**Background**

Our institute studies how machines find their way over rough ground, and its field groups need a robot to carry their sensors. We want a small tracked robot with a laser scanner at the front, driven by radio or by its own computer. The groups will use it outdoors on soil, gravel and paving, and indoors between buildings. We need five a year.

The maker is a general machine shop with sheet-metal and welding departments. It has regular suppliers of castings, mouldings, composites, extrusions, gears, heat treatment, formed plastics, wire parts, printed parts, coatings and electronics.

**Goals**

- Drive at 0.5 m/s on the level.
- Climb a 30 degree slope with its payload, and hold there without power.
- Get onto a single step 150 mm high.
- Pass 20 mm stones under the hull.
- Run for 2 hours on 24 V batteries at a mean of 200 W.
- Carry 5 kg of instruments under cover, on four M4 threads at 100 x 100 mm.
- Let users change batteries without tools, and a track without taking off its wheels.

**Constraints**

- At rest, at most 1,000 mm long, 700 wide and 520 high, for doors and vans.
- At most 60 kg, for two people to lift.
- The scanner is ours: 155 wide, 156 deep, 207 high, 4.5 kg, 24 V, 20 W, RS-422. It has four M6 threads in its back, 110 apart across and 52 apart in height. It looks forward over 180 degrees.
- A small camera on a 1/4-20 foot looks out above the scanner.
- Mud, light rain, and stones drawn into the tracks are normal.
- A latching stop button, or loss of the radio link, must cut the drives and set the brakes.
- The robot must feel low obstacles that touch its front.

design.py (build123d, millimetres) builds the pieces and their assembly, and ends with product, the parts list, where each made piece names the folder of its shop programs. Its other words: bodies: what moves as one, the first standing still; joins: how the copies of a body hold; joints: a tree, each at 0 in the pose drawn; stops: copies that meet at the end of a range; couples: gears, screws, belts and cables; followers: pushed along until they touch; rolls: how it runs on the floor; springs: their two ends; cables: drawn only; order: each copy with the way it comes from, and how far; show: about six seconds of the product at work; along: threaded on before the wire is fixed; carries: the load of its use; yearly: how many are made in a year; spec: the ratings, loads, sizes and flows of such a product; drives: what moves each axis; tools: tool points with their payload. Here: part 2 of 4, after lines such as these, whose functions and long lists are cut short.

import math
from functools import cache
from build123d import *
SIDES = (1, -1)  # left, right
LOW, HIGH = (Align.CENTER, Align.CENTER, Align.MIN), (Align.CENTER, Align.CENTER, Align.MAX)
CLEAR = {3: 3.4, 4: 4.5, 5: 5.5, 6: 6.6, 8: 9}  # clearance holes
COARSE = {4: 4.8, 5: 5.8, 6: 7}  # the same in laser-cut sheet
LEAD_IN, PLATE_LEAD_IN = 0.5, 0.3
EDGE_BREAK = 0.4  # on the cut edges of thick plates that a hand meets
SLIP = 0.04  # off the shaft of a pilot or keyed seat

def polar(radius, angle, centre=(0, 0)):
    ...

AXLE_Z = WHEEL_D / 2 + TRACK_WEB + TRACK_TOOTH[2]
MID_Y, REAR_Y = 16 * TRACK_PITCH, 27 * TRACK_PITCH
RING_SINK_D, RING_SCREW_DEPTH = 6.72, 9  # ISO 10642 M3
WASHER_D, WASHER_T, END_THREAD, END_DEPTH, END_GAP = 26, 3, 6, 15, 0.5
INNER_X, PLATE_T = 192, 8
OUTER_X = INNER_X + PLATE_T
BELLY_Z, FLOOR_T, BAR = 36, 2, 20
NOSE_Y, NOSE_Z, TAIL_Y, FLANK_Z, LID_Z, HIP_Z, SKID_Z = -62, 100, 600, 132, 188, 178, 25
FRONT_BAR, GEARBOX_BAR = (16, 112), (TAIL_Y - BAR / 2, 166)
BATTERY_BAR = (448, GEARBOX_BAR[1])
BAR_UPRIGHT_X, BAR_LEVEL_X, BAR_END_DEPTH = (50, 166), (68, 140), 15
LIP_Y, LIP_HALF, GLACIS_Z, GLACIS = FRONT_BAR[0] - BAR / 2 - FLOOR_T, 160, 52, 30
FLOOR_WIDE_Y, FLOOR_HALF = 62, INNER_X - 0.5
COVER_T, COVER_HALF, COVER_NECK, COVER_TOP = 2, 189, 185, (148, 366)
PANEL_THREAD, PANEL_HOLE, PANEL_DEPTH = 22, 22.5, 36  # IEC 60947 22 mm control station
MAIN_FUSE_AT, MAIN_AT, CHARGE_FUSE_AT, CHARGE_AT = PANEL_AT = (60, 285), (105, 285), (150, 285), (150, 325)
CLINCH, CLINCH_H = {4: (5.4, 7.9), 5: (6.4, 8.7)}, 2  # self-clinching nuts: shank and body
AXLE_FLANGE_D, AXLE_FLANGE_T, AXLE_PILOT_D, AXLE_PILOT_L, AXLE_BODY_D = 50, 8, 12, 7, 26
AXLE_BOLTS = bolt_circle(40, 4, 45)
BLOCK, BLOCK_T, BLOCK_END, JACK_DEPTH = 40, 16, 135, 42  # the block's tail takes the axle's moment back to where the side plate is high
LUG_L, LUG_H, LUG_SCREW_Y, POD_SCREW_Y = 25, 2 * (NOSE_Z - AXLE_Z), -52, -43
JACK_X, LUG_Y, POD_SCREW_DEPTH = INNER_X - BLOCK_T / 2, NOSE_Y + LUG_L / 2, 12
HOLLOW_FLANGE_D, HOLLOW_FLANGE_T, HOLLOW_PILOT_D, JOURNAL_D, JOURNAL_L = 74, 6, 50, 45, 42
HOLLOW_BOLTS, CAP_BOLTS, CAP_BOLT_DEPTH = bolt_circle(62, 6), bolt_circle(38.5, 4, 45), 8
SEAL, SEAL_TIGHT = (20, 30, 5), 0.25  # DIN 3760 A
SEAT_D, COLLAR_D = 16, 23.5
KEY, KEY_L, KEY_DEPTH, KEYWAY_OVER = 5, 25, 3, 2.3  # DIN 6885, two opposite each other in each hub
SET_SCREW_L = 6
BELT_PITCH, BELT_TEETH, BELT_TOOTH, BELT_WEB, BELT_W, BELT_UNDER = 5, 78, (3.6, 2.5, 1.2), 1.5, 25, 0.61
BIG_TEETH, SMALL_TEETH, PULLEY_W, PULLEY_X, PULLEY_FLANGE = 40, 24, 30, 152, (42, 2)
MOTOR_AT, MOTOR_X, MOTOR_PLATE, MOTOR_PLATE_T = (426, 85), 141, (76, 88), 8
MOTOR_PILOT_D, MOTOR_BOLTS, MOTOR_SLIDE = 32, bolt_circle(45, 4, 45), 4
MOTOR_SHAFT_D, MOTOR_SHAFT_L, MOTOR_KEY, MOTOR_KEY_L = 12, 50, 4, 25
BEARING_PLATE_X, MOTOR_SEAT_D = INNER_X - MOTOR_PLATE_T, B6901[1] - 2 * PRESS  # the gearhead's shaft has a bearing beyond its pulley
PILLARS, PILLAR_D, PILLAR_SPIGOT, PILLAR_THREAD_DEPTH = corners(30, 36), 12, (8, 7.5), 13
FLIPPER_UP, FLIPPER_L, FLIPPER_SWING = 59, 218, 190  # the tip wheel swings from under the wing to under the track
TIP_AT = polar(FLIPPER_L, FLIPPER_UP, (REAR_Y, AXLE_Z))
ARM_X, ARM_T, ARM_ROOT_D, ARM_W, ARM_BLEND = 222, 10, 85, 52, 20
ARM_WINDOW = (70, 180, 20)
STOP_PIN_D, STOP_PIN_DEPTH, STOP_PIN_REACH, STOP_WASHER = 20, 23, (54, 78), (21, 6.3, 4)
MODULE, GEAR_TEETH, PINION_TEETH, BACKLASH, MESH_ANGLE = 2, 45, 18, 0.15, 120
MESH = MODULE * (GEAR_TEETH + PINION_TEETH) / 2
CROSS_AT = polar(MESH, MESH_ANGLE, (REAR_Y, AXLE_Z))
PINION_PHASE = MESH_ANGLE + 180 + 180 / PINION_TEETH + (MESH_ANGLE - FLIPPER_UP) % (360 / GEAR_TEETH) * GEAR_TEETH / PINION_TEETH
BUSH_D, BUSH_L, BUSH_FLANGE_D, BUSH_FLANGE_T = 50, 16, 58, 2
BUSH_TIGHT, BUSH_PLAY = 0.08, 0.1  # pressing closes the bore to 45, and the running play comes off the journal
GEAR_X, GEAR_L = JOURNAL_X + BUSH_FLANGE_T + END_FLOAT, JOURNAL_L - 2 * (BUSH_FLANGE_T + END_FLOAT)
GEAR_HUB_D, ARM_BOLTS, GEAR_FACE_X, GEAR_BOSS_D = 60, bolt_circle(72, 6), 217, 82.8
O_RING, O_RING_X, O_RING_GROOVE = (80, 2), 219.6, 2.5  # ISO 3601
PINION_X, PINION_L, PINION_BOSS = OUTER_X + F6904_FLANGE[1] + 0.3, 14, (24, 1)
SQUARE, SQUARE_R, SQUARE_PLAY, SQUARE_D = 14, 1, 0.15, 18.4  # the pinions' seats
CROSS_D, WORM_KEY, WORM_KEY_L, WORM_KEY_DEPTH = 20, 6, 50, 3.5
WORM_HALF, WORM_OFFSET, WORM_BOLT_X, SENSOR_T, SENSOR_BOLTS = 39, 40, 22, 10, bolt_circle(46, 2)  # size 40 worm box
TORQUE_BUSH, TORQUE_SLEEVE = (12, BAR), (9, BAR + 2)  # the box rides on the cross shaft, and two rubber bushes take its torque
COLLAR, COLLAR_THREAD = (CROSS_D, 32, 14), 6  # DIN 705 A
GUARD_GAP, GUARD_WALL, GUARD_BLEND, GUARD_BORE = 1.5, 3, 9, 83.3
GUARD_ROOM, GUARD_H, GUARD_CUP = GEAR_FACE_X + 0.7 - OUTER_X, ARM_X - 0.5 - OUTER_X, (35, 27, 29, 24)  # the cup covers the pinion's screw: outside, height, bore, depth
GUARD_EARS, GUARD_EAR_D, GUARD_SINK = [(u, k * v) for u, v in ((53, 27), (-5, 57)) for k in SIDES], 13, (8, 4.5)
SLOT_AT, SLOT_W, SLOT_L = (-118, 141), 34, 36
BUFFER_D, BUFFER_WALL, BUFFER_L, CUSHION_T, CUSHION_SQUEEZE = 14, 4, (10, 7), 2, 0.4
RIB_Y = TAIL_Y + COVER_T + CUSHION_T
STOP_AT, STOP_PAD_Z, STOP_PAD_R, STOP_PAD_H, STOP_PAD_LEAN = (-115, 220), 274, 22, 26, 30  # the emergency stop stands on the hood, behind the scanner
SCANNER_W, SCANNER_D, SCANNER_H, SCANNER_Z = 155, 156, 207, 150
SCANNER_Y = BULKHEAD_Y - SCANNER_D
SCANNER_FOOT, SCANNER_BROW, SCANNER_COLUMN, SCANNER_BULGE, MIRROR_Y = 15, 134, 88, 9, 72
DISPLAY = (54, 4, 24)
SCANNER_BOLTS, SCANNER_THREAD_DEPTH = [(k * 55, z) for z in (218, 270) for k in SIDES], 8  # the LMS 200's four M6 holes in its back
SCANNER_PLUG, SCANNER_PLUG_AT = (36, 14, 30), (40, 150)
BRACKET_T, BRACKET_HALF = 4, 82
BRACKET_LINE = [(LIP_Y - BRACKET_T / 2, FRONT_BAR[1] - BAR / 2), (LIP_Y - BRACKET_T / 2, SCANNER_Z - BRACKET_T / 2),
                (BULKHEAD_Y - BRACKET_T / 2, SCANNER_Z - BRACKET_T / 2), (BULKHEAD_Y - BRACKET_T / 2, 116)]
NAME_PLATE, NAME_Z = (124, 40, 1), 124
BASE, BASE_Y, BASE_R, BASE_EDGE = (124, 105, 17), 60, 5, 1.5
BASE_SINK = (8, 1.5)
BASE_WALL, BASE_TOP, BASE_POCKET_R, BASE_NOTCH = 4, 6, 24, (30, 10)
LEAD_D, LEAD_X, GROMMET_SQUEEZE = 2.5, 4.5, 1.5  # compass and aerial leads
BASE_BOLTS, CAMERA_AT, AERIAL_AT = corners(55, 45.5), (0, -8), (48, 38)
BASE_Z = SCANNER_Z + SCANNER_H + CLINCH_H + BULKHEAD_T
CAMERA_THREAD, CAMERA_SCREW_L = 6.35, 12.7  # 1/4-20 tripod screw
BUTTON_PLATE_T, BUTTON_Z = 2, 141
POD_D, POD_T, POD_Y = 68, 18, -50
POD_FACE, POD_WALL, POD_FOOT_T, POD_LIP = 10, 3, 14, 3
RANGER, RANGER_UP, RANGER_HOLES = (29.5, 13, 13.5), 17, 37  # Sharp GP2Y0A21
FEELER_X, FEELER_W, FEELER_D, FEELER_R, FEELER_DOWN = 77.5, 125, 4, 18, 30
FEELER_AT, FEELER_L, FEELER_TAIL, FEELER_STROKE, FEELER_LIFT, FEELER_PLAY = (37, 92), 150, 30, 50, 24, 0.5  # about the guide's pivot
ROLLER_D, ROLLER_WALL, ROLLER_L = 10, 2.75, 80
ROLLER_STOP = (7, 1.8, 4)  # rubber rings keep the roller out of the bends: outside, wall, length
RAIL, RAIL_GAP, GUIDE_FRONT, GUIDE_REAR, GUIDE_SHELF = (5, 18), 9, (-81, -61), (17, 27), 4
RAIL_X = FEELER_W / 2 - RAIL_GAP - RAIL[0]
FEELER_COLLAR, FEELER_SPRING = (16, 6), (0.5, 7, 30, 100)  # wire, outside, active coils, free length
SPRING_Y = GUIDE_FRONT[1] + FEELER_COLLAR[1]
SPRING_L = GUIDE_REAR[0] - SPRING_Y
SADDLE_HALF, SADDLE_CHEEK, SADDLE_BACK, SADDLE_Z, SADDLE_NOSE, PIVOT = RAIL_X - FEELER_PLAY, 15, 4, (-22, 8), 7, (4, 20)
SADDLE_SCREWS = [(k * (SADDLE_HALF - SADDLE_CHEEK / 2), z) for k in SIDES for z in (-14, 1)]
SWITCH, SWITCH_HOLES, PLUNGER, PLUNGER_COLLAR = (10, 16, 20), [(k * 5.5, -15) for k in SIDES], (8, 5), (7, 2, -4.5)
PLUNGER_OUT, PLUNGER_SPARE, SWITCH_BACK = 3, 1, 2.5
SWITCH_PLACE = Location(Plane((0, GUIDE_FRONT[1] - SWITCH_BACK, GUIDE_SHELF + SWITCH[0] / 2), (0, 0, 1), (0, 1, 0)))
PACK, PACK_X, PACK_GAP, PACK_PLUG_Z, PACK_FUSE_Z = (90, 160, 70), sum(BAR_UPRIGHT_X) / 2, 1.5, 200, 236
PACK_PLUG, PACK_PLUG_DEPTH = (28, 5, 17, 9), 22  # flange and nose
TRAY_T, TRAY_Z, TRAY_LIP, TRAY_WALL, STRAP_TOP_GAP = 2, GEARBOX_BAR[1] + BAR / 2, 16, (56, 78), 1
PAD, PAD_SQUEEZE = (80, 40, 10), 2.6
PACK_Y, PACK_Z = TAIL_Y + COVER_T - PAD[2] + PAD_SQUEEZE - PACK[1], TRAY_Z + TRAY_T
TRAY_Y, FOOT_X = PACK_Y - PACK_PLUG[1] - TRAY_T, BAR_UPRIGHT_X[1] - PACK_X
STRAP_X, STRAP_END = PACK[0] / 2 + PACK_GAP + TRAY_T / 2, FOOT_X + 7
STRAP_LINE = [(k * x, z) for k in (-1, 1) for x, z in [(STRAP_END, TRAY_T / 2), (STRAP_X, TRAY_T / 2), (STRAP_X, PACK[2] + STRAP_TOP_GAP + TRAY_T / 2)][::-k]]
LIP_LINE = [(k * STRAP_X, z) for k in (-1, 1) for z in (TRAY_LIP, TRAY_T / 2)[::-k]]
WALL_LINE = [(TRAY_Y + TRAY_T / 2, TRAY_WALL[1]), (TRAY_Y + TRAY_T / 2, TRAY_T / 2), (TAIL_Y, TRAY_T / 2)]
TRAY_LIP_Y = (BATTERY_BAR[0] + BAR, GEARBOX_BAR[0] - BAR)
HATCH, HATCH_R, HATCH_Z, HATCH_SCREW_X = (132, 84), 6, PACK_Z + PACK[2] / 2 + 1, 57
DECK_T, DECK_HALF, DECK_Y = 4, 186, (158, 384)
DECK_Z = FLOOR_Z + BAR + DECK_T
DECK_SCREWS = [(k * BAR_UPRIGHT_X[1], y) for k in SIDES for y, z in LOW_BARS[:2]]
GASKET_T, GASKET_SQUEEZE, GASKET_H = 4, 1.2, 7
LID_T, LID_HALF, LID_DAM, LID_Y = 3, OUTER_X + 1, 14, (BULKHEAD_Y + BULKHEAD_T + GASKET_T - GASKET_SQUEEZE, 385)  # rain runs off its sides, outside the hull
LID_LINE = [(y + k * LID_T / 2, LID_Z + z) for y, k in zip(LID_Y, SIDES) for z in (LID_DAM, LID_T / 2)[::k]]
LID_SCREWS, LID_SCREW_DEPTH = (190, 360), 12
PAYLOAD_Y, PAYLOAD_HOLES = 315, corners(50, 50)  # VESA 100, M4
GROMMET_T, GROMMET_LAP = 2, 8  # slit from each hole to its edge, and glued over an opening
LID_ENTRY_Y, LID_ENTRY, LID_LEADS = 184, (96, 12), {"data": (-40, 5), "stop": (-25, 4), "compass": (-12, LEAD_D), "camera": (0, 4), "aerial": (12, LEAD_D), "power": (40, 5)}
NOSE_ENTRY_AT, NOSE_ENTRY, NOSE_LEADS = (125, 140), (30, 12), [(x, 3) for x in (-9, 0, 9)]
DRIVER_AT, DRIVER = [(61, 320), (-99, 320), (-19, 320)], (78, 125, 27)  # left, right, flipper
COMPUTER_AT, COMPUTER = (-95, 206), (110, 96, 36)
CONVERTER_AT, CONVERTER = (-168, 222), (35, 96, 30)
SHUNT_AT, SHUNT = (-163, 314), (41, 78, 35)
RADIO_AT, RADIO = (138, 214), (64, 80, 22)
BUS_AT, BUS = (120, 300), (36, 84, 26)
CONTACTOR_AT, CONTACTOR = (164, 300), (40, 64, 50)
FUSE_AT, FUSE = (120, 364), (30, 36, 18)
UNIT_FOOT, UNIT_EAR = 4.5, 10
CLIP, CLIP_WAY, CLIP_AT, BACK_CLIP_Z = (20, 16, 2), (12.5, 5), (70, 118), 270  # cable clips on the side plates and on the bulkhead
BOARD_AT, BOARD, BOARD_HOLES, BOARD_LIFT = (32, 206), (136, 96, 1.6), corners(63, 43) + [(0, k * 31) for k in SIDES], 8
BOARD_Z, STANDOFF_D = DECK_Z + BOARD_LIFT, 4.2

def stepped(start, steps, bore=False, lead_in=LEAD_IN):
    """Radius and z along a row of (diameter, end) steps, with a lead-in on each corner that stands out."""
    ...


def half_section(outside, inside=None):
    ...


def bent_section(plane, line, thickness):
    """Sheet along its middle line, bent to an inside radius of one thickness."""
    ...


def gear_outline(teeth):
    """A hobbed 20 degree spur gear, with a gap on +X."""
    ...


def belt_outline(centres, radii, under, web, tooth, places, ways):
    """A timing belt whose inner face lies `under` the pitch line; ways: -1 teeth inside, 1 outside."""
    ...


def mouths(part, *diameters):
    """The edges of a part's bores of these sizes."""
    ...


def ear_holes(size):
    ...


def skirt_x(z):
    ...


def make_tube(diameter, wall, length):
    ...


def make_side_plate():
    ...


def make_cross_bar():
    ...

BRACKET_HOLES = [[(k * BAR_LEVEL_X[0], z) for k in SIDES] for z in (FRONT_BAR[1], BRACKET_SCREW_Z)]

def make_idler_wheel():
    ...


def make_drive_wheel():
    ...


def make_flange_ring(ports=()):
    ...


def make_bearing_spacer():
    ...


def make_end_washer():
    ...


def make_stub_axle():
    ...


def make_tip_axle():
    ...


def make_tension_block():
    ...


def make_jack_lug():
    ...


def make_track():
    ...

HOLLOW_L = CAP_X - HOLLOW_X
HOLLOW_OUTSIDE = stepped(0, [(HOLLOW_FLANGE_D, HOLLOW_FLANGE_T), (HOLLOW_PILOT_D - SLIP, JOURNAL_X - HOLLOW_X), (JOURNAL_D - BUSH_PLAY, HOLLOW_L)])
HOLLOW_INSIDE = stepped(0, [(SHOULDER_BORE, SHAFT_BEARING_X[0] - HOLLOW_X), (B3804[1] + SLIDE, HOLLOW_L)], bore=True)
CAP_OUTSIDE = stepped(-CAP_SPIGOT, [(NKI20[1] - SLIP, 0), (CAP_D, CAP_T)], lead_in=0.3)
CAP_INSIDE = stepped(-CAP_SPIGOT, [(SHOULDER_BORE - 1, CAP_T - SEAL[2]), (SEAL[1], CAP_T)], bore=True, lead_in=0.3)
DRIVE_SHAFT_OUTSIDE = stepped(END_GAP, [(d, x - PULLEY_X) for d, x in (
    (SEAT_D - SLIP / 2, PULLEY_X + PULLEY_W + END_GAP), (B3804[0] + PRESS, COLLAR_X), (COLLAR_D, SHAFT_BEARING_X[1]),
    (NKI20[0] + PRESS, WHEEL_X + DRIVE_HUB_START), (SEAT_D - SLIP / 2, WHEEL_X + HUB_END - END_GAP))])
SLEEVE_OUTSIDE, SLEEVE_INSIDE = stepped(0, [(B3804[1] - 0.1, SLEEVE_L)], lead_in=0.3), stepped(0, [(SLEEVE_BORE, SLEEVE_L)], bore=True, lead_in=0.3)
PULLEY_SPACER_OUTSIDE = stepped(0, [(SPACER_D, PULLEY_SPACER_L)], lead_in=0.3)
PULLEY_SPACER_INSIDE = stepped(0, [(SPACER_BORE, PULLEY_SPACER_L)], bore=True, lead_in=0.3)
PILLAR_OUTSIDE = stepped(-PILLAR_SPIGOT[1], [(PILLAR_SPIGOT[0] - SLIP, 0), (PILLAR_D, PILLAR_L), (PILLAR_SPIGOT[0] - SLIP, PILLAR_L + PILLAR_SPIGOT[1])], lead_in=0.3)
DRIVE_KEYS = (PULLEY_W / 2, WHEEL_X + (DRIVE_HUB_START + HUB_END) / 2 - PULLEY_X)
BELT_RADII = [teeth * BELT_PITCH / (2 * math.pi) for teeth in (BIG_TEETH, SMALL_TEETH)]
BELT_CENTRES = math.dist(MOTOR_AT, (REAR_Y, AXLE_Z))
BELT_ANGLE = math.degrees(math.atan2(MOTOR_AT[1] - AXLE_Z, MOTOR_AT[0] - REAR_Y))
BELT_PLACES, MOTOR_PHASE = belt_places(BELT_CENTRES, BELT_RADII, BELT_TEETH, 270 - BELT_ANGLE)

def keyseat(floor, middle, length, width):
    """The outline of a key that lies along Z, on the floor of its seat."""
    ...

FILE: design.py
def make_hollow_axle():
    with BuildPart() as axle:
        revolve(half_section(HOLLOW_OUTSIDE, HOLLOW_INSIDE), Axis.Z)
        with Locations(*HOLLOW_BOLTS):
            Hole(CLEAR[5] / 2)
        with Locations(*[(x, y, HOLLOW_L) for x, y in CAP_BOLTS]):
            Hole(3 / 2, CAP_BOLT_DEPTH + 2)
    return axle.part


def make_axle_cap():
    with BuildPart() as cap:
        revolve(half_section(CAP_OUTSIDE, CAP_INSIDE), Axis.Z)
        with Locations(*CAP_BOLTS):
            Hole(CLEAR[3] / 2)
    return cap.part


def make_drive_shaft():
    with BuildPart() as shaft:
        revolve(half_section(DRIVE_SHAFT_OUTSIDE), Axis.Z)
        with Locations(*[(0, 0, z) for r, z in (DRIVE_SHAFT_OUTSIDE[0], DRIVE_SHAFT_OUTSIDE[-1])]):
            Hole(END_THREAD / 2, END_DEPTH + 3)
        for middle in DRIVE_KEYS:
            for k in SIDES:
                extrude(keyseat(k * (SEAT_D / 2 - KEY_DEPTH), middle, KEY_L, KEY), amount=k * KEY, mode=Mode.SUBTRACT)
    return shaft.part


def make_bearing_sleeve():
    with BuildPart() as sleeve:
        revolve(half_section(SLEEVE_OUTSIDE, SLEEVE_INSIDE), Axis.Z)
    return sleeve.part


def make_pulley_spacer():
    with BuildPart() as spacer:
        revolve(half_section(PULLEY_SPACER_OUTSIDE, PULLEY_SPACER_INSIDE), Axis.Z)
    return spacer.part


def motor_plate_blank():
    with BuildSketch() as blank:
        RectangleRounded(*MOTOR_PLATE, 8)
    return blank.sketch


def make_pillar_plate(bore):
    with BuildPart() as plate:
        extrude(motor_plate_blank(), amount=MOTOR_PLATE_T)
        Hole(bore / 2)
        with Locations(*PILLARS):
            Hole(PILLAR_SPIGOT[0] / 2)
        chamfer(mouths(plate, bore, PILLAR_SPIGOT[0]), PLATE_LEAD_IN)
    return plate.part


def make_motor_plate():
    with BuildPart() as plate:
        add(make_pillar_plate(MOTOR_PILOT_D))
        with Locations(*MOTOR_BOLTS):
            Hole(CLEAR[4] / 2)
    return plate.part


def make_bearing_plate():
    return make_pillar_plate(MOTOR_SEAT_D)


def make_motor_pillar():
    with BuildPart() as pillar:
        revolve(half_section(PILLAR_OUTSIDE), Axis.Z)
        with Locations(*[(0, 0, z) for r, z in (PILLAR_OUTSIDE[0], PILLAR_OUTSIDE[-1])]):
            Hole(5 / 2, PILLAR_THREAD_DEPTH + 2.5)
    return pillar.part


def make_gearmotor():
    """Planetary head, flat brushless motor, brake and encoder, behind the mounting face."""
    with BuildPart() as motor:
        revolve(half_section(stepped(-137, [(44, -126), (52, -105), (60, -65), (52, 0), (MOTOR_PILOT_D - SLIP, 4)])), Axis.Z)
        with Locations((31, 0, -85), (27, 0, -116)):  # motor and brake sockets
            Box(10, 24, 16)
        with Locations((0, 0, 4)):
            Hole(MOTOR_SHAFT_D / 2 + 0.03, 24)
        with Locations(*MOTOR_BOLTS):
            Hole(4 / 2, 10)
    return motor.part


def make_gearmotor_shaft():
    with BuildPart() as shaft:
        revolve(half_section(stepped(-19.9, [(MOTOR_SHAFT_D, MOTOR_SHAFT_L)])), Axis.Z)
        extrude(keyseat(3.5, PULLEY_X + PULLEY_W / 2 - MOTOR_X, MOTOR_KEY_L, MOTOR_KEY), amount=MOTOR_KEY)
    return shaft.part


def make_pulley(teeth, bore, key, keys=1, flanged=False):
    """A stock AT5 pulley, bored and keywayed."""
    radius = teeth * BELT_PITCH / (2 * math.pi) - BELT_UNDER
    with BuildPart() as pulley:
        with BuildSketch():
            Circle(radius)
            with PolarLocations(radius, teeth):
                Polygon((-1.4, -1.4), (0.5, -2.3), (0.5, 2.3), (-1.4, 1.4), align=None, mode=Mode.SUBTRACT)
        extrude(amount=PULLEY_W)
        if flanged:
            with Locations((0, 0, 0), (0, 0, PULLEY_W - PULLEY_FLANGE[1])):
                Cylinder(PULLEY_FLANGE[0] / 2, PULLEY_FLANGE[1], align=LOW)
        Hole(bore / 2)
        chamfer(mouths(pulley, bore), LEAD_IN)
        with PolarLocations(0, keys):
            Box(bore / 2 + key / 2 - 0.2, key, PULLEY_W, align=(Align.MIN, Align.CENTER, Align.MIN), mode=Mode.SUBTRACT)
    return pulley.part


def make_motor_pulley():
    with BuildPart() as pulley:
        add(make_pulley(SMALL_TEETH, MOTOR_SHAFT_D, MOTOR_KEY, flanged=True))
        with Locations(across(-1, 0, (0, PULLEY_W / 2))):
            Cylinder(4 / 2, 20, align=LOW, mode=Mode.SUBTRACT)
    return pulley.part


def make_drive_belt():
    with BuildPart() as belt:
        extrude(belt_outline(BELT_CENTRES, BELT_RADII, BELT_UNDER, BELT_WEB, BELT_TOOTH, BELT_PLACES, (-1,)), amount=BELT_W / 2, both=True)
    return belt.part


# ---------------------------------------------------------------- flippers

GEAR_OUTSIDE = stepped(0, [(MODULE * (GEAR_TEETH + 2), GEAR_FACE_X - GEAR_X), (GEAR_BOSS_D, ARM_X - GEAR_X), (GEAR_HUB_D - SLIP, GEAR_L)], lead_in=0.3)
GEAR_INSIDE = stepped(0, [(BUSH_D, GEAR_L)], bore=True)
PINION_OUTSIDE = stepped(0, [PINION_BOSS, (MODULE * (PINION_TEETH + 2), PINION_L)], lead_in=0.3)
CROSS_END = PINION_X + PINION_L - END_GAP
CROSS_OUTSIDE = stepped(-CROSS_END, [(SQUARE_D, -PINION_X), (CROSS_D, PINION_X), (SQUARE_D, CROSS_END)])
WORM_KEYSEAT = (CROSS_D / 2 - WORM_KEY_DEPTH, 0, WORM_KEY_L, WORM_KEY)
WORM_BACK, WORM_BOLT_Z = GEARBOX_BAR[0] - TORQUE_SLEEVE[1] / 2 - CROSS_AT[0], GEARBOX_BAR[1] - CROSS_AT[1]
STOP_PIN_OUTSIDE = stepped(-AXLE_PILOT_L, [(AXLE_PILOT_D - SLIP, 0), (STOP_PIN_D, ARM_X + ARM_T - OUTER_X)])
GUARD_RADII = [MODULE * (teeth + 2) / 2 + GUARD_GAP for teeth in (GEAR_TEETH, PINION_TEETH)]


def make_flipper_gear():
    with BuildPart() as gear:
        revolve(half_section(GEAR_OUTSIDE, GEAR_INSIDE), Axis.Z)
        extrude(gear_outline(GEAR_TEETH), amount=GEAR_L, mode=Mode.INTERSECT)
        with BuildSketch(Plane.XY.offset(O_RING_X - GEAR_X)):
            Circle(GEAR_BOSS_D / 2 + 1)
            Circle(O_RING[0] / 2, mode=Mode.SUBTRACT)
        extrude(amount=O_RING_GROOVE / 2, both=True, mode=Mode.SUBTRACT)
        with Locations(*ARM_BOLTS):
            Hole(5 / 2)
    return gear.part


def make_pinion():
    with BuildPart() as pinion:
        revolve(half_section(PINION_OUTSIDE), Axis.Z)
        extrude(gear_outline(PINION_TEETH), amount=PINION_L, mode=Mode.INTERSECT)
        with BuildSketch():
            RectangleRounded(SQUARE, SQUARE, SQUARE_R)
        extrude(amount=PINION_L, mode=Mode.SUBTRACT)
    return pinion.part


def make_cross_shaft():
    with BuildPart() as shaft:
        revolve(half_section(CROSS_OUTSIDE), Axis.Z)
        with Locations(*[(0, 0, k * CROSS_END) for k in SIDES]):
            Hole(END_THREAD / 2, END_DEPTH + 3)
        extrude(keyseat(*WORM_KEYSEAT), amount=WORM_KEY, mode=Mode.SUBTRACT)
        with BuildSketch(*[Plane.XY.offset(z) for z in (-PINION_X - PINION_L, PINION_X)]):
            Circle(CROSS_D)
            Rectangle(SQUARE - SQUARE_PLAY, SQUARE - SQUARE_PLAY, mode=Mode.SUBTRACT)
        extrude(amount=PINION_L, mode=Mode.SUBTRACT)
    return shaft.part


def arm_blank():
    with BuildSketch() as blank:
        Circle(ARM_ROOT_D / 2)
        SlotCenterPoint((FLIPPER_L / 2, 0), (FLIPPER_L, 0), ARM_W)
        fillet([v for v in blank.vertices() if 0 < v.X < ARM_ROOT_D / 2 and abs(v.Y) > 1], ARM_BLEND)
        start, end, width = ARM_WINDOW
        with Locations(((start + end) / 2, 0)):
            SlotOverall(end - start, width, mode=Mode.SUBTRACT)
    return blank.sketch


ARM_BORES = [((FLIPPER_L, 0), AXLE_PILOT_D), ((0, 0), GEAR_HUB_D)]
ARM_HOLES = ARM_BOLTS + [(FLIPPER_L + u, v) for u, v in AXLE_BOLTS]


def make_flipper_arm():
    with BuildPart() as arm:
        extrude(arm_blank(), amount=ARM_T)
        chamfer(arm.edges().filter_by(Plane.XY), EDGE_BREAK)
        for centre, diameter in ARM_BORES:
            with Locations(centre):
                Hole(diameter / 2)
        chamfer(mouths(arm, *[diameter for centre, diameter in ARM_BORES]), PLATE_LEAD_IN)
        with Locations(*ARM_HOLES):
            Hole(CLEAR[5] / 2)
    return arm.part


def make_stop_pin():
    with BuildPart() as pin:
        revolve(half_section(STOP_PIN_OUTSIDE), Axis.Z)
        with Locations((0, 0, -AXLE_PILOT_L)):
            Hole(8 / 2, STOP_PIN_DEPTH + 4)
    return pin.part


def guard_outline():
    with BuildSketch() as outline:
        for x, radius in zip((0, MESH), GUARD_RADII):
            with Locations((x, 0)):
                Circle(radius + GUARD_WALL)
        with Locations(*GUARD_EARS):
            Circle(GUARD_EAR_D / 2)
        for amount in (GUARD_BLEND, -GUARD_BLEND):
            offset(amount=amount)
    return outline.sketch


def make_gear_guard():
    cup_d, cup_h, cup_bore, cup_depth = GUARD_CUP
    with BuildPart() as guard:
        extrude(guard_outline(), amount=GUARD_H)
        with Locations((MESH, 0, GUARD_ROOM)):
            Cylinder(cup_d / 2, cup_h - GUARD_ROOM, align=LOW)
        for x, radius, depth in ((0, GUARD_RADII[0], GUARD_ROOM), (MESH, GUARD_RADII[1], GUARD_ROOM), (MESH, cup_bore / 2, cup_depth)):
            with Locations((x, 0)):
                Hole(radius, depth)
        Hole(GUARD_BORE / 2)
        chamfer(mouths(guard, GUARD_BORE), LEAD_IN)
        with Locations(*[(u, v, GUARD_H) for u, v in GUARD_EARS]):
            CounterBoreHole(CLEAR[4] / 2, GUARD_SINK[0] / 2, GUARD_SINK[1])
    return guard.part


def make_torque_bush():
    """Rubber between two steel sleeves; the inner one stands out at both ends."""
    with BuildPart() as bush:
        for diameter, length in (TORQUE_BUSH, TORQUE_SLEEVE):
            Cylinder(diameter / 2, length)
        Hole(6.1 / 2)
    return bush.part


def make_flipper_bush():
    with BuildPart() as bush:
        revolve(half_section(stepped(-BUSH_FLANGE_T, [(BUSH_FLANGE_D, 0), (BUSH_D + BUSH_TIGHT, BUSH_L - BUSH_FLANGE_T)], lead_in=0.3),
                             stepped(-BUSH_FLANGE_T, [(JOURNAL_D + BUSH_TIGHT, BUSH_L - BUSH_FLANGE_T)], bore=True)), Axis.Z)
    return bush.part


def make_worm_drive():
    """Worm box with slip clutch; planetary head, motor, brake and encoder stand on it."""
    with BuildPart() as drive:
        with BuildSketch(Plane.YZ) as box:
            with Locations((WORM_BACK, 0)):
                RectangleRounded(WORM_BACK + 48, 100, 6, align=(Align.MAX, Align.CENTER))
        extrude(amount=WORM_HALF - 4, both=True)
        Cylinder(32, 2 * WORM_HALF, rotation=(0, 90, 0))
        revolve(half_section(stepped(50, [(60, 56), (52, 100), (60, 140), (52, 161), (44, 172)])).moved(Location((0, WORM_OFFSET, 0))), Axis((0, WORM_OFFSET, 0), (0, 0, 1)))
        with Locations((0, WORM_OFFSET - 31, 120), (0, WORM_OFFSET - 27, 151)):  # motor and brake sockets
            Box(24, 10, 16)
        with Locations(across(1, 0, (0, 0))):
            Hole(15.03)
        with Locations(*[facing(1, (k * WORM_BOLT_X, WORM_BACK, WORM_BOLT_Z)) for k in SIDES]):
            Hole(6 / 2, 14)
        with Locations(*[across(-1, WORM_HALF, place) for place in SENSOR_BOLTS]):
            Hole(4 / 2, 10)
    return drive.part


def make_worm_hub():
    with BuildPart() as hub:
        revolve(half_section(stepped(-WORM_HALF, [(30, WORM_HALF)]), stepped(-WORM_HALF, [(CROSS_D + SLIP / 2, WORM_HALF)], bore=True)), Axis.Z)
        Box(CROSS_D / 2 + 2.8, WORM_KEY, 2 * WORM_HALF, align=(Align.MIN, Align.CENTER, Align.CENTER), mode=Mode.SUBTRACT)
    return hub.part


def make_collar():
    bore, outside, width = COLLAR
    with BuildPart() as collar:
        revolve(half_section(stepped(0, [(outside, width)]), stepped(0, [(bore + SLIP / 2, width)], bore=True)), Axis.Z)
        with Locations(across(-1, 0, (0, width / 2))):
            Cylinder(COLLAR_THREAD / 2, outside, align=LOW, mode=Mode.SUBTRACT)
    return collar.part


def make_angle_sensor():
    with BuildPart() as sensor:
        Cylinder(29, SENSOR_T, align=LOW)
        with Locations((0, -31, SENSOR_T / 2)):  # socket
            Box(12, 8, SENSOR_T - 2)
        Hole(16.03)
        with Locations(*SENSOR_BOLTS):
            Hole(CLEAR[4] / 2)
    return sensor.part


def make_sensor_rotor():
    with BuildPart() as rotor:
        revolve(half_section(stepped(0.5, [(32, SENSOR_T + 10)]), stepped(0.5, [(CROSS_D + SLIP / 2, SENSOR_T + 10)], bore=True)), Axis.Z)
        with Locations(across(-1, 0, (0, SENSOR_T + 5))):
            Cylinder(4 / 2, 20, align=LOW, mode=Mode.SUBTRACT)
    return rotor.part


# ---------------------------------------------------------------- scanner, camera and nose fittings

BUTTON_HOLES = [(-x, FRONT_BAR[1]) for x in BAR_LEVEL_X]
BUTTON_AT = (SLOT_AT[0], BUTTON_Z)


def make_scanner_bracket():
    with BuildPart() as bracket:
        extrude(bent_section(Plane.YZ, BRACKET_LINE, BRACKET_T), amount=BRACKET_HALF, both=True)
        for (y, z), holes, diameter in zip((BRACKET_LINE[0], BRACKET_LINE[-1]), BRACKET_HOLES, (COARSE[5], 5)):
            with Locations(*[facing(-1, (x, y, z)) for x, z in holes]):
                Hole(diameter / 2, BRACKET_T)
    return bracket.part


def make_name_plate():
    with BuildPart() as plate:
        with BuildSketch():
            RectangleRounded(*NAME_PLATE[:2], 2)
        extrude(amount=NAME_PLATE[2])
    return plate.part


def make_button_plate():
    (inner, z), (outer, _) = BUTTON_HOLES
    with BuildPart() as plate:
        with BuildSketch() as outline:
            Polygon((outer - 10, z - BAR / 2), (inner + 10, z - BAR / 2), (inner + 10, z + BAR / 2), (BUTTON_AT[0] + 22, z + BAR / 2),
                    (BUTTON_AT[0] + 22, BUTTON_Z + 18), (outer - 10, BUTTON_Z + 18), align=None)
            fillet(outline.vertices(), 5)
        extrude(amount=BUTTON_PLATE_T)
        with Locations(*BUTTON_HOLES):
            Hole(COARSE[5] / 2)
        with Locations(BUTTON_AT):
            Hole(PANEL_HOLE / 2)
    return plate.part


def make_scanner():
    """Housing of the SICK LMS 200; its front corners are at y = 0."""
    half = SCANNER_W / 2
    with BuildPart() as scanner:
        with BuildSketch() as plan:
            with BuildLine():
                Polyline((half, 0), (half, SCANNER_D), (-half, SCANNER_D), (-half, 0))
                ThreePointArc((-half, 0), (0, -SCANNER_BULGE), (half, 0))
            make_face()
            fillet(plan.vertices(), 6)
        extrude(amount=SCANNER_H)
        with BuildSketch(Plane.YZ) as side:  # the beam sweeps through this opening; the back is sloped at the top
            Polygon((-20, SCANNER_FOOT), (SCANNER_COLUMN, SCANNER_FOOT), (SCANNER_COLUMN, SCANNER_BROW - 5), (-20, SCANNER_BROW + 1), align=None)
            Polygon((SCANNER_D + 1, SCANNER_H - 22), (SCANNER_D + 1, SCANNER_H + 1), (SCANNER_D - 24, SCANNER_H + 1), align=None)
        extrude(amount=SCANNER_W, both=True, mode=Mode.SUBTRACT)
        with Locations((0, -SCANNER_BULGE - 1, SCANNER_H)):
            Box(DISPLAY[0], DISPLAY[1] + 4, DISPLAY[2], align=(Align.CENTER, Align.MIN, Align.MAX), mode=Mode.SUBTRACT)
        with Locations(*[(k * SCANNER_PLUG_AT[0], SCANNER_D, SCANNER_PLUG_AT[1]) for k in SIDES]):  # power and data plugs
            Box(*SCANNER_PLUG, align=(Align.CENTER, Align.MIN, Align.CENTER))
        with Locations(*[across(k, half, (y, z)) for k in SIDES for y, z in ((112, 150), (140, 140), (140, 50))]):  # side mounting holes
            Hole(3.4, 9)
        with Locations(*[facing(1, (x, SCANNER_D, z - SCANNER_Z)) for x, z in SCANNER_BOLTS]):
            Hole(6 / 2, SCANNER_THREAD_DEPTH)
    return scanner.part


def make_scanner_window():
    with BuildPart() as window:
        revolve(half_section([(69, SCANNER_FOOT), (69, 34), (64, 41), (48, 43), (72, 122), (72, SCANNER_BROW + 1)]).moved(Location((0, MIRROR_Y, 0))),
                Axis((0, MIRROR_Y, 0), (0, 0, 1)))
        with Locations((0, SCANNER_COLUMN, SCANNER_FOOT)):  # beam trap behind the cone
            Box(SCANNER_W - 2, 4, SCANNER_BROW - SCANNER_FOOT, align=(Align.CENTER, Align.MAX, Align.MIN))
        split(bisect_by=Plane.XZ.offset(-SCANNER_COLUMN))
        add(make_scanner(), mode=Mode.SUBTRACT)
    return window.part


def make_scanner_display():
    with BuildPart() as display:
        with Locations((0, 3 - SCANNER_BULGE, SCANNER_H)):
            Box(*DISPLAY, align=(Align.CENTER, Align.MIN, Align.MAX))
    return display.part


def base_pocket():
    with BuildSketch() as pocket:
        RectangleRounded(BASE[0] - 2 * BASE_WALL, BASE[1] - 2 * BASE_WALL, BASE_POCKET_R)
    return pocket.sketch


def make_camera_base():
    with BuildPart() as base:
        with BuildSketch():
            RectangleRounded(*BASE[:2], BASE_R)
        extrude(amount=BASE[2])
        chamfer(base.faces().sort_by(Axis.Z)[-1].edges(), BASE_EDGE)
        extrude(base_pocket(), amount=BASE[2] - BASE_TOP, mode=Mode.SUBTRACT)
        with Locations((0, BASE[1] / 2, 0)):  # the leads leave here
            Box(BASE_NOTCH[0], 3 * BASE_WALL, BASE_NOTCH[1], align=LOW, mode=Mode.SUBTRACT)
        with Locations(*[(x, y, BASE[2]) for x, y in BASE_BOLTS]):
            CounterBoreHole(CLEAR[4] / 2, BASE_SINK[0] / 2, BASE_SINK[1])
        with Locations(CAMERA_AT):
            Hole(CLEAR[6] / 2)
        with Locations(AERIAL_AT):
            Hole(6 / 2)
    return base.part


def make_lead_grommet():
    """It lies in the base's notch; the leads slip into its slots from below."""
    with BuildPart() as grommet:
        with BuildSketch():
            with Locations((0, -GROMMET_SQUEEZE)):
                Rectangle(BASE_NOTCH[0], BASE_NOTCH[1] + GROMMET_SQUEEZE, align=(Align.CENTER, Align.MIN))
            with Locations(*[(k * LEAD_X, 0) for k in SIDES]):
                SlotCenterToCenter(BASE_NOTCH[1], LEAD_D, rotation=90, mode=Mode.SUBTRACT)
        extrude(amount=BASE_WALL)
    return grommet.part


def make_camera():
    with BuildPart() as camera:
        revolve(half_section([(21, 0), (21, 18), (17, 23), (10, 25), (10, 30)]), Axis.Z)
        with BuildSketch(Plane.XY.offset(28)):
            RectangleRounded(32, 28, 7)
        extrude(amount=58)
        fillet(camera.faces().sort_by(Axis.Z)[-1].edges(), 3)
        with Locations(facing(-1, (0, -14, 68))):  # lens
            Cylinder(10, 10, align=LOW)
        with Locations(facing(-1, (0, -24, 68))):
            Hole(7, 2)
        with Locations((22, 6, 4)):  # pan lock
            Box(16, 16, 12, align=LOW)
        Hole(CAMERA_THREAD / 2, 9)
    return camera.part


def make_aerial():
    with BuildPart() as aerial:
        revolve(half_section([(3, -BASE_TOP - 2), (3, 0), (5.5, 0), (5.5, 16)]), Axis.Z)
        with Locations(Location((0, 0, 14), (0, -7, 0))):  # the whip leans on its knuckle
            Cone(4.5, 3.5, 72, align=LOW)
        fillet(aerial.edges().sort_by(Axis.Z)[-1], 2)
    return aerial.part


def make_compass():
    with BuildPart() as compass:
        Box(40, 40, 9, align=LOW)
        fillet(compass.edges().filter_by(Axis.Z), 3)
    return compass.part


def make_range_pod():
    """Its back is at z = 0, it looks along +Z, and its foot is at -Y."""
    with BuildPart() as pod:
        Cylinder(POD_D / 2, POD_T, align=LOW)
        fillet(pod.edges().sort_by(Axis.Z)[-1], 3)
        Hole(POD_D / 2 - POD_WALL, POD_T - POD_FACE)
        with Locations((0, -POD_D / 2, POD_Y - NOSE_Y)):  # the foot, and a lip that keeps it square on the lug
            Box(BLOCK_T, POD_FOOT_T, LUG_L, align=(Align.CENTER, Align.MIN, Align.MAX))
            Box(BLOCK_T, 2 * POD_LIP, POD_LIP, align=LOW)
        with Locations((0, RANGER_UP, POD_T)):
            Box(RANGER[0] + 0.6, RANGER[1] + 0.6, 2 * POD_FACE, mode=Mode.SUBTRACT)
        with Locations(*[(k * RANGER_HOLES / 2, RANGER_UP, POD_T - POD_FACE) for k in SIDES]):
            Hole(2.3 / 2, POD_FACE - 1)
        with Locations(facing(1, (0, -POD_D / 2, POD_Y - POD_SCREW_Y))):
            Hole(COARSE[5] / 2, POD_FOOT_T)
    return pod.part


def make_ranger():
    with BuildPart() as ranger:
        Box(*RANGER, align=LOW)
        with BuildSketch():
            SlotCenterToCenter(RANGER_HOLES, 7.5)
        extrude(amount=-1.5)
        with Locations((0, -6, -1.5)):  # socket
            Box(10, 10, 4, align=(Align.CENTER, Align.CENTER, Align.MAX))
        with Locations(*[(k * 10, 0, RANGER[2]) for k in SIDES]):  # lenses
            Hole(3.5, 1)
        with Locations(*[(k * RANGER_HOLES / 2, 0) for k in SIDES]):
            Hole(3.2 / 2)
    return ranger.part


def make_feeler():
    """It reaches along -Y from its guide's pivot."""
    half = FEELER_W / 2
    with BuildPart() as feeler:
        with BuildLine() as path:
            FilletPolyline((half, FEELER_TAIL), (half, -FEELER_L), (-half, -FEELER_L), (-half, FEELER_TAIL), radius=FEELER_R)
        with BuildSketch(Plane.XZ.offset(-FEELER_TAIL)):
            with Locations((half, 0)):
                Circle(FEELER_D / 2)
        sweep(path=path.line)
    return feeler.part


FEELER_COLLAR_OUTSIDE, FEELER_COLLAR_BORE = stepped(0, [FEELER_COLLAR], lead_in=0.3), FEELER_D + 0.1


def make_feeler_sleeve():
    """It turns freely on the feeler's bar."""
    return make_tube(ROLLER_D, ROLLER_WALL, ROLLER_L)


def make_roller_stop():
    return make_tube(*ROLLER_STOP)


def make_feeler_collar():
    outside, width = FEELER_COLLAR
    with BuildPart() as collar:
        revolve(half_section(FEELER_COLLAR_OUTSIDE), Axis.Z)
        Hole(FEELER_COLLAR_BORE / 2)
        with Locations(across(-1, 0, (0, width / 2))):
            Cylinder(3 / 2, outside, align=LOW, mode=Mode.SUBTRACT)
    return collar.part


def make_feeler_spring():
    wire, outside, coils, free = FEELER_SPRING
    return make_tube(outside, wire, SPRING_L)


def make_feeler_guide():
    """It swings about X. Each leg of the feeler runs in a front and a rear bore; a rib between them ends the collar's stroke."""
    half, (thick, high), from_corner = FEELER_W / 2, RAIL, (Align.MIN, Align.MIN, Align.MIN)
    block, stop = half + RAIL_GAP - RAIL_X, SPRING_Y + FEELER_STROKE
    with BuildPart() as guide:
        with Locations((RAIL_X, GUIDE_FRONT[1], -high / 2)):
            Box(thick, GUIDE_REAR[0] - GUIDE_FRONT[1], high, align=from_corner)
        with Locations((RAIL_X, GUIDE_FRONT[0], -high / 2)):
            Box(block, GUIDE_FRONT[1] - GUIDE_FRONT[0], high / 2 + GUIDE_SHELF, align=from_corner)
        with Locations((0, GUIDE_REAR[0], -high / 2)):
            Box(half + RAIL_GAP, GUIDE_REAR[1] - GUIDE_REAR[0], high, align=from_corner)
        with Locations((RAIL_X + thick, stop, -high / 2)):
            Box(RAIL_GAP / 2, GUIDE_REAR[0] - stop, high, align=from_corner)
        with Locations(facing(1, (half, 0, 0))):
            Hole((FEELER_D + FEELER_PLAY) / 2)
        with Locations(across(1, RAIL_X, (0, 0))):
            Hole((PIVOT[0] + 0.3) / 2, thick + FEELER_PLAY)
        with Locations(*[(half + x, GUIDE_FRONT[1] - SWITCH_BACK + y, GUIDE_SHELF) for x, y in SWITCH_HOLES]):
            Hole(2.3 / 2, 11)
        mirror(about=Plane.YZ)
    return guide.part


def make_feeler_saddle():
    """The guide's pivot is X; the back lies behind the floor's lip."""
    back, (low, high) = LIP_Y + FLOOR_T - FEELER_AT[0], SADDLE_Z
    with BuildPart() as saddle:
        with BuildSketch(Plane.YZ) as side:
            Polygon((back, low), (back + 14, low), (SADDLE_NOSE, -SADDLE_NOSE), (SADDLE_NOSE, high), (back, high), align=None)
            fillet(side.vertices().group_by(Axis.X)[-1], 4)
        extrude(amount=SADDLE_HALF, both=True)
        with Locations((0, back + SADDLE_BACK, 0)):
            Box(2 * (SADDLE_HALF - SADDLE_CHEEK), -2 * back, -3 * low, align=(Align.CENTER, Align.MIN, Align.CENTER), mode=Mode.SUBTRACT)
        with Locations(across(1, 0, (0, 0))):
            Hole((PIVOT[0] + 0.1) / 2)
        with Locations(*[facing(1, (x, back, z)) for x, z in SADDLE_SCREWS]):
            Hole(3.3 / 2, 12)
    return saddle.part


def make_feeler_switch():
    """Its face is at z = 0."""
    width, thick, top = PLUNGER_COLLAR
    with BuildPart() as switch:
        Box(*SWITCH, align=HIGH)
        Box(PLUNGER[0] + 0.2, PLUNGER[1] + 0.2, -top, align=HIGH, mode=Mode.SUBTRACT)
        with Locations((0, 0, top + PLUNGER_OUT)):
            Box(PLUNGER[0] + 0.2, width + 0.2, thick + PLUNGER_OUT + PLUNGER_SPARE, align=HIGH, mode=Mode.SUBTRACT)
        with Locations(*[across(1, 0, at) for at in SWITCH_HOLES]):
            Hole(3.2 / 2)
    return switch.part


def make_switch_plunger():
    """Pressed in, with the feeler's collar on its nose."""
    (width, thick, top), nose = PLUNGER_COLLAR, SWITCH_BACK - PLUNGER[1] / 2
    with BuildPart() as plunger:
        with Locations((0, 0, top)):
            Box(PLUNGER[0], width, thick, align=HIGH)
            Box(*PLUNGER, nose - top, align=LOW)
        with Locations((0, 0, nose)):
            Cylinder(PLUNGER[1] / 2, PLUNGER[0], rotation=(0, 90, 0))
    return plunger.part

# ---------------------------------------------------------------- batteries and electrics

STRAP_HOLES = [(k * FOOT_X, 0) for k in SIDES]
STRAP_YS = (BATTERY_BAR[0], GEARBOX_BAR[0])
PACK_FUSE_HOLES = [(y, PACK_FUSE_Z - TRAY_Z) for x, y in ear_holes(FUSE)]
DECK_UNITS = [*[(at, DRIVER) for at in DRIVER_AT], (COMPUTER_AT, COMPUTER), (CONVERTER_AT, CONVERTER), (SHUNT_AT, SHUNT), (RADIO_AT, RADIO),
              (BUS_AT, BUS), (CONTACTOR_AT, CONTACTOR), (FUSE_AT, FUSE)]
UNIT_SCREWS = [(at[0] + x, at[1] + y) for at, size in DECK_UNITS for x, y in ear_holes(size)]
BOARD_SCREWS = [(BOARD_AT[0] + x, BOARD_AT[1] + y) for x, y in BOARD_HOLES]


LID_HOLES = [(k * (INNER_X + PLATE_T / 2), y) for k in SIDES for y in LID_SCREWS]
PAYLOAD_NUTS = [(x, PAYLOAD_Y + y) for x, y in PAYLOAD_HOLES]
LID_EAVES = (LID_Y[0] + 3 * LID_T, LID_Y[1] - 3 * LID_T)


def tray_feet():
    """They lie on the two bars, under the straps."""
    with BuildSketch() as feet:
        with Locations(*[(0, y) for y in STRAP_YS]):
            Rectangle(2 * STRAP_END, BAR)
            with Locations(*STRAP_HOLES):
                Circle(COARSE[5] / 2, mode=Mode.SUBTRACT)
    return feet.sketch


def make_battery_tray():
    with BuildPart() as tray:
        extrude(bent_section(Plane.YZ, WALL_LINE, TRAY_T), amount=TRAY_WALL[0] / 2, both=True)
        extrude(bent_section(Plane.XZ.offset(-TRAY_LIP_Y[0]), LIP_LINE, TRAY_T), amount=TRAY_LIP_Y[1] - TRAY_LIP_Y[0], dir=(0, 1, 0))
        extrude(tray_feet(), amount=TRAY_T)
        with Locations(facing(-1, (0, TRAY_Y, PACK_PLUG_Z - TRAY_Z))):
            Hole(PANEL_HOLE / 2, TRAY_T)
        with Locations(*[facing(-1, (x, TRAY_Y, z)) for x, z in PACK_FUSE_HOLES]):
            Hole(CLINCH[4][0] / 2, TRAY_T)
    return tray.part


def make_battery_strap():
    with BuildPart() as strap:
        extrude(bent_section(Plane.XZ, STRAP_LINE, TRAY_T), amount=BAR / 2, both=True)
        with Locations(*STRAP_HOLES):
            Hole(CLEAR[5] / 2)
    return strap.part


def make_battery_hatch():
    with BuildPart() as hatch:
        with BuildSketch():
            RectangleRounded(*HATCH, HATCH_R)
        extrude(amount=COVER_T)
        with Locations(*[(k * HATCH_SCREW_X, 0) for k in SIDES]):
            Hole(COARSE[5] / 2)
    return hatch.part


def make_battery_pad():
    with BuildPart() as pad:
        with BuildSketch():
            RectangleRounded(*PAD[:2], 4)
        extrude(amount=PAD[2])
    return pad.part


def make_bay_lid():
    with BuildPart() as lid:
        extrude(bent_section(Plane.YZ, LID_LINE, LID_T), amount=FLOOR_HALF, both=True)
        with Locations((0, LID_EAVES[0], LID_Z)):
            Box(2 * LID_HALF, LID_EAVES[1] - LID_EAVES[0], LID_T, align=(Align.CENTER, Align.MIN, Align.MIN))
        with BuildSketch(Plane.XY.offset(LID_Z)):
            with Locations((0, LID_ENTRY_Y)):
                SlotOverall(*LID_ENTRY)
        extrude(amount=LID_T, mode=Mode.SUBTRACT)
        for places, diameter in ((LID_HOLES, CLEAR[4]), (PAYLOAD_NUTS, CLINCH[4][0])):
            with Locations(*places):
                Hole(diameter / 2)
    return lid.part


def make_lid_gasket():
    with BuildPart() as gasket:
        Box(2 * FLOOR_HALF, GASKET_H, GASKET_T, align=LOW)
    return gasket.part


def make_grommet(opening, leads):
    with BuildPart() as grommet:
        with BuildSketch():
            RectangleRounded(*[size + 2 * GROMMET_LAP for size in opening], GROMMET_LAP)
        extrude(amount=GROMMET_T)
        for x, diameter in leads:
            with Locations((x, 0)):
                Hole(diameter / 2)
    return grommet.part


def make_lid_grommet():
    return make_grommet(LID_ENTRY, LID_LEADS.values())


def make_nose_grommet():
    return make_grommet(NOSE_ENTRY, NOSE_LEADS)


def deck_blank():
    with BuildSketch() as blank:
        with Locations((0, sum(DECK_Y) / 2)):
            RectangleRounded(2 * DECK_HALF, DECK_Y[1] - DECK_Y[0], 6)
        with Locations(*DECK_SCREWS):
            Circle(COARSE[5] / 2, mode=Mode.SUBTRACT)
    return blank.sketch


def make_deck():
    with BuildPart() as deck:
        extrude(deck_blank(), amount=DECK_T)
        with Locations(*UNIT_SCREWS):
            Hole(4 / 2)
        with Locations(*BOARD_SCREWS):
            Hole(STANDOFF_D / 2)
    return deck.part


def make_control_board():
    with BuildPart() as board:
        Box(*BOARD, align=LOW)
        with Locations(*BOARD_HOLES):
            Hole(3.2 / 2)
    return board.part


def make_battery():
    """Its socket is at y = 0, and a finger grip at the other end."""
    with BuildPart() as battery:
        Box(*PACK, align=(Align.CENTER, Align.MIN, Align.MIN))
        fillet(battery.edges().filter_by(Axis.Y), 4)
        with Locations(facing(1, (0, 0, PACK_PLUG_Z - PACK_Z))):
            Hole(PACK_PLUG[2] / 2 + PACK_GAP, PACK_PLUG[3] + 1)
        with BuildSketch(Plane((0, PACK[1], PACK[2]), (0, 1, 0), (1, 0, 0))):
            Polygon((0, -10), (-4, -10), (-4, -4), (-18, -4), (-18, -26), (0, -26), align=None)
        extrude(amount=30, both=True, mode=Mode.SUBTRACT)
    return battery.part


def make_unit(size, strips):
    """A boxed unit with a mounting ear at each end, and terminal strips (x, y, width, length) on top."""
    width, length, high = size
    with BuildPart() as unit:
        Box(width, length, UNIT_FOOT, align=LOW)
        Box(width, length - 2 * UNIT_EAR, high - 5, align=LOW)
        for x, y, across_x, along_y in strips:
            with Locations((x, y)):
                Box(across_x, along_y, high, align=LOW)
        with Locations(*ear_holes(size)):
            Hole(CLEAR[4] / 2)
    return unit.part


def make_cable_clip():
    """The cables run along Y."""
    with BuildPart() as clip:
        Box(*CLIP, align=LOW)
        with Locations((0, 0, CLIP[2])):
            Box(CLIP_WAY[0] + 3, CLIP[1] / 2, CLIP_WAY[1] + 1.5, align=LOW)
            Box(CLIP_WAY[0], CLIP[1], CLIP_WAY[1], align=LOW, mode=Mode.SUBTRACT)
    return clip.part


def make_panel_part(front, depth=PANEL_DEPTH):
    """A 22 mm panel fitting with this outline in front of the panel, and its terminals behind."""
    with BuildPart() as fitting:
        revolve(half_section([(9, -depth), (9, -14), (PANEL_THREAD / 2, -14), (PANEL_THREAD / 2, 0), *front]), Axis.Z)
    return fitting.part


def make_pack_plug():
    flange, thick, nose, length = PACK_PLUG
    return make_panel_part([(flange / 2, 0), (flange / 2, thick), (nose / 2, thick), (nose / 2, thick + length - 3), (nose / 2 - 2, thick + length)], PACK_PLUG_DEPTH)


def make_main_switch():
    with BuildPart() as switch:
        add(make_panel_part([(16, 0), (16, 6), (12, 8), (12, 14)]))
        with BuildSketch(Plane.XY.offset(14)):
            SlotOverall(36, 8)
        extrude(amount=12)
    return switch.part


def make_panel_nut():
    with BuildPart() as nut:
        with BuildSketch():
            RegularPolygon(27 / 2, 6, major_radius=False)
        extrude(amount=5)
        Hole(PANEL_THREAD / 2)
    return nut.part


# ---------------------------------------------------------------- standard parts

@cache
def make_cap_screw(d, length):
    head, socket = {3: (5.5, 2.5), 4: (7, 3), 5: (8.5, 4), 6: (10, 5), 8: (13, 6), CAMERA_THREAD: (9.5, 4.8)}[d]
    with BuildPart() as screw:
        revolve(half_section([(0.38 * d, -length), (d / 2, 0.12 * d - length), (d / 2, 0), (head / 2, 0), (head / 2, 0.9 * d), (head / 2 - 0.08 * d, d)]), Axis.Z)
        with BuildSketch(Plane.XY.offset(d)):
            RegularPolygon(socket / 2, 6, major_radius=False)
        extrude(amount=-0.55 * d, mode=Mode.SUBTRACT)
    return screw.part


@cache
def make_button_screw(d, length):
    head, socket, high = *{3: (5.7, 2), 4: (7.6, 2.5), 5: (9.5, 3), 6: (10.5, 4), 8: (14, 5)}[d], 0.55 * d
    with BuildPart() as screw:
        with BuildSketch(Plane.XZ):
            with BuildLine():
                Polyline((0.38 * d, high), (0, high), (0, -length), (0.38 * d, -length), (d / 2, 0.12 * d - length), (d / 2, 0), (head / 2, 0), (head / 2, 0.15 * high))
                RadiusArc((head / 2, 0.15 * high), (0.38 * d, high), -1.1 * d)
            make_face()
        revolve(axis=Axis.Z)
        with BuildSketch(Plane.XY.offset(high)):
            RegularPolygon(socket / 2, 6, major_radius=False)
        extrude(amount=-0.6 * high, mode=Mode.SUBTRACT)
    return screw.part


def make_ring_screw(length):
    """ISO 10642 M3."""
    with BuildPart() as screw:
        revolve(half_section([(1.15, -length), (1.5, 0.35 - length), (1.5, (3 - RING_SINK_D) / 2), (RING_SINK_D / 2, 0)]), Axis.Z)
        with BuildSketch():
            RegularPolygon(1, 6, major_radius=False)
        extrude(amount=-1.1, mode=Mode.SUBTRACT)
    return screw.part


def make_thumb_screw(length):
    """DIN 464 M5."""
    with BuildPart() as screw:
        revolve(half_section(stepped(-length, [(5, 0), (10, 7.5), (20, 11.5)])), Axis.Z)
    return screw.part


def make_clinch_nut(d):
    shank, body = CLINCH[d]
    with BuildPart() as nut:
        Cylinder(body / 2, CLINCH_H, align=LOW)
        Cylinder(shank / 2, 0.9, align=HIGH)
        Hole(d / 2)
    return nut.part


def make_dowel(d, length):
    with BuildPart() as dowel:
        revolve(half_section(stepped(0, [(d, length)], lead_in=0.4)), Axis.Z)
    return dowel.part


def make_o_ring():
    with BuildPart() as ring:
        Torus(sum(O_RING) / 2, O_RING[1] / 2)
    return ring.part


@cache
def make_tapping_screw(d, length):
    with BuildPart() as screw:
        revolve(half_section([(0.1 * d, -length), (d / 2, 0.8 * d - length), (d / 2, 0), (0.95 * d, 0), (0.95 * d, 0.48 * d), (0.62 * d, 0.83 * d)]), Axis.Z)
        with Locations((0, 0, 0.83 * d)):
            for turn in (0, 90):
                Box(d, 0.2 * d, d, rotation=(0, 0, turn), mode=Mode.SUBTRACT)
    return screw.part


def make_set_screw(d, length):
    with BuildPart() as screw:
        revolve(half_section([(0.38 * d, -length), (d / 2, 0.12 * d - length), (d / 2, 0)]), Axis.Z)
        with BuildSketch():
            RegularPolygon(d / 4, 6, major_radius=False)
        extrude(amount=-d / 2, mode=Mode.SUBTRACT)
    return screw.part


def make_key(width, length):
    with BuildPart() as key:
        extrude(keyseat(0, 0, length, width), amount=width)
    return key.part


def make_inner_ring(bearing):
    bore, outside, width, split_d = bearing
    with BuildPart() as ring:
        Cylinder(split_d / 2, width, align=LOW)
        Hole(bore / 2)
        chamfer(mouths(ring, bore), 0.3)
    return ring.part


def make_outer_ring(bearing, flange=None):
    bore, outside, width, split_d = bearing
    with BuildPart() as ring:
        steps = [(outside, width - flange[1]), (flange[0], width)] if flange else [(outside, width)]
        revolve(half_section(stepped(0, steps, lead_in=0.3)), Axis.Z)
        with Locations((0, 0, 0), (0, 0, width)):  # the seals lie below the faces
            Hole((outside + split_d) / 4, 0.3)
        Hole(split_d / 2 + 0.05)
    return ring.part


def make_shaft_seal():
    bore, outside, width = SEAL
    with BuildPart() as seal:
        revolve(half_section(stepped(0, [(outside + SEAL_TIGHT, width)], lead_in=0.3),
                             [(outside / 2 - 1.5, 0), (outside / 2 - 1.5, width - 1.5), (bore / 2 + 1.5, width - 1.5),
                              (bore / 2 + 1.5, 1), (bore / 2, 1), (bore / 2, 2), (bore / 2 + 0.5, width)]), Axis.Z)
    return seal.part


# ---------------------------------------------------------------- places

def across(side, x, at, turn=0):
    """On that side at x and (y, z), with Z outward, and X turned from the rear toward the top."""
    return Location(Plane((side * x, *at), (0, *polar(1, turn)), (side, 0, 0)))


def inward(side, x, at, turn=0):
    return across(-side, -x, at, turn)


def facing(way, point):
    """Z along way x Y; X stays."""
    return Location(Plane(point, (1, 0, 0), (0, way, 0)))


def under(point):
    return Location(point, (180, 0, 0))


def pattern(places, spots):
    return [place * Location(spot) for place in places for spot in spots]


REAR_AT = (REAR_Y, AXLE_Z)
IDLERS = [(side, at) for at in ((0, AXLE_Z), (MID_Y, AXLE_Z), TIP_AT) for side in SIDES]
WHEELS = IDLERS + [(side, REAR_AT) for side in SIDES]
TRACK_WHEELS = WHEELS[:4] + WHEELS[6:]
SCANNER_PLACE, BASE_PLACE = Location((0, SCANNER_Y, SCANNER_Z)), Location((0, BASE_Y, BASE_Z))
PODS = [facing(-1, (side * JACK_X, POD_Y, NOSE_Z + POD_D / 2)) for side in SIDES]
FEELERS = [Location((side * FEELER_X, *FEELER_AT), (FEELER_DOWN, 0, 0)) for side in SIDES]
SWITCHES = [place * Location((side * FEELER_W / 2, 0, 0)) * SWITCH_PLACE for place, side in zip(FEELERS, SIDES)]
FEELER_LEGS = pattern(FEELERS, [(k * FEELER_W / 2, 0, 0) for k in SIDES])
STOP_PLACE = Location((*STOP_AT, STOP_PAD_Z + CUSHION_T - CUSHION_SQUEEZE))
PACK_PLUGS = [facing(1, (side * PACK_X, TRAY_Y + TRAY_T, PACK_PLUG_Z)) for side in SIDES]
PACK_FUSES = [facing(-1, (side * PACK_X, TRAY_Y, PACK_FUSE_Z)) * Location((0, 0, 0), 90) for side in SIDES]
PANEL = [facing(1, (x, TAIL_Y + COVER_T, z)) for x, z in PANEL_AT]
BUTTON_Y = FRONT_BAR[0] + BAR / 2
BUTTON_PLACE = facing(-1, (BUTTON_AT[0], BUTTON_Y, BUTTON_Z))
MOTOR_TURN = BELT_ANGLE + MOTOR_PHASE
SENSOR_PLACE = across(-1, WORM_HALF, CROSS_AT)
ROTOR_PLACE = across(-1, WORM_HALF, CROSS_AT, PINION_PHASE)
COLLAR_PLACE = across(1, WORM_HALF, CROSS_AT, PINION_PHASE)


def on_deck(at):
    return Location((*at, DECK_Z))


def on_skirt(side, at, out):
    return across(side, skirt_x(at[1]) - CUSHION_SQUEEZE + out, at)


def on_rib(at, y):
    return facing(1, (at[0], RIB_Y + y, at[1]))


def set_screw_place(hub, shaft, z):
    return hub * across(-1, shaft / 2 + SET_SCREW_L, (0, z))


if __name__ == "__main__":
    cap, button, tapping = make_cap_screw, make_button_screw, make_tapping_screw
    side_plate, cross_bar, idler_wheel, drive_wheel, flange_ring = make_side_plate(), make_cross_bar(), make_idler_wheel(), make_drive_wheel(), make_flange_ring()
    stub_axle, tip_axle, spacer, end_washer, track = make_stub_axle(), make_tip_axle(), make_bearing_spacer(), make_end_washer(), make_track()
    block, lug, hollow_axle, axle_cap, drive_shaft = make_tension_block(), make_jack_lug(), make_hollow_axle(), make_axle_cap(), make_drive_shaft()
    motor_plate, pillar, gearmotor, gearmotor_shaft = make_motor_plate(), make_motor_pillar(), make_gearmotor(), make_gearmotor_shaft()
    shaft_pulley, motor_pulley, drive_belt = make_pulley(BIG_TEETH, SEAT_D, KEY, keys=2), make_motor_pulley(), make_drive_belt()
    gear, pinion, arm, guard, bush, seal = make_flipper_gear(), make_pinion(), make_flipper_arm(), make_gear_guard(), make_flipper_bush(), make_shaft_seal()
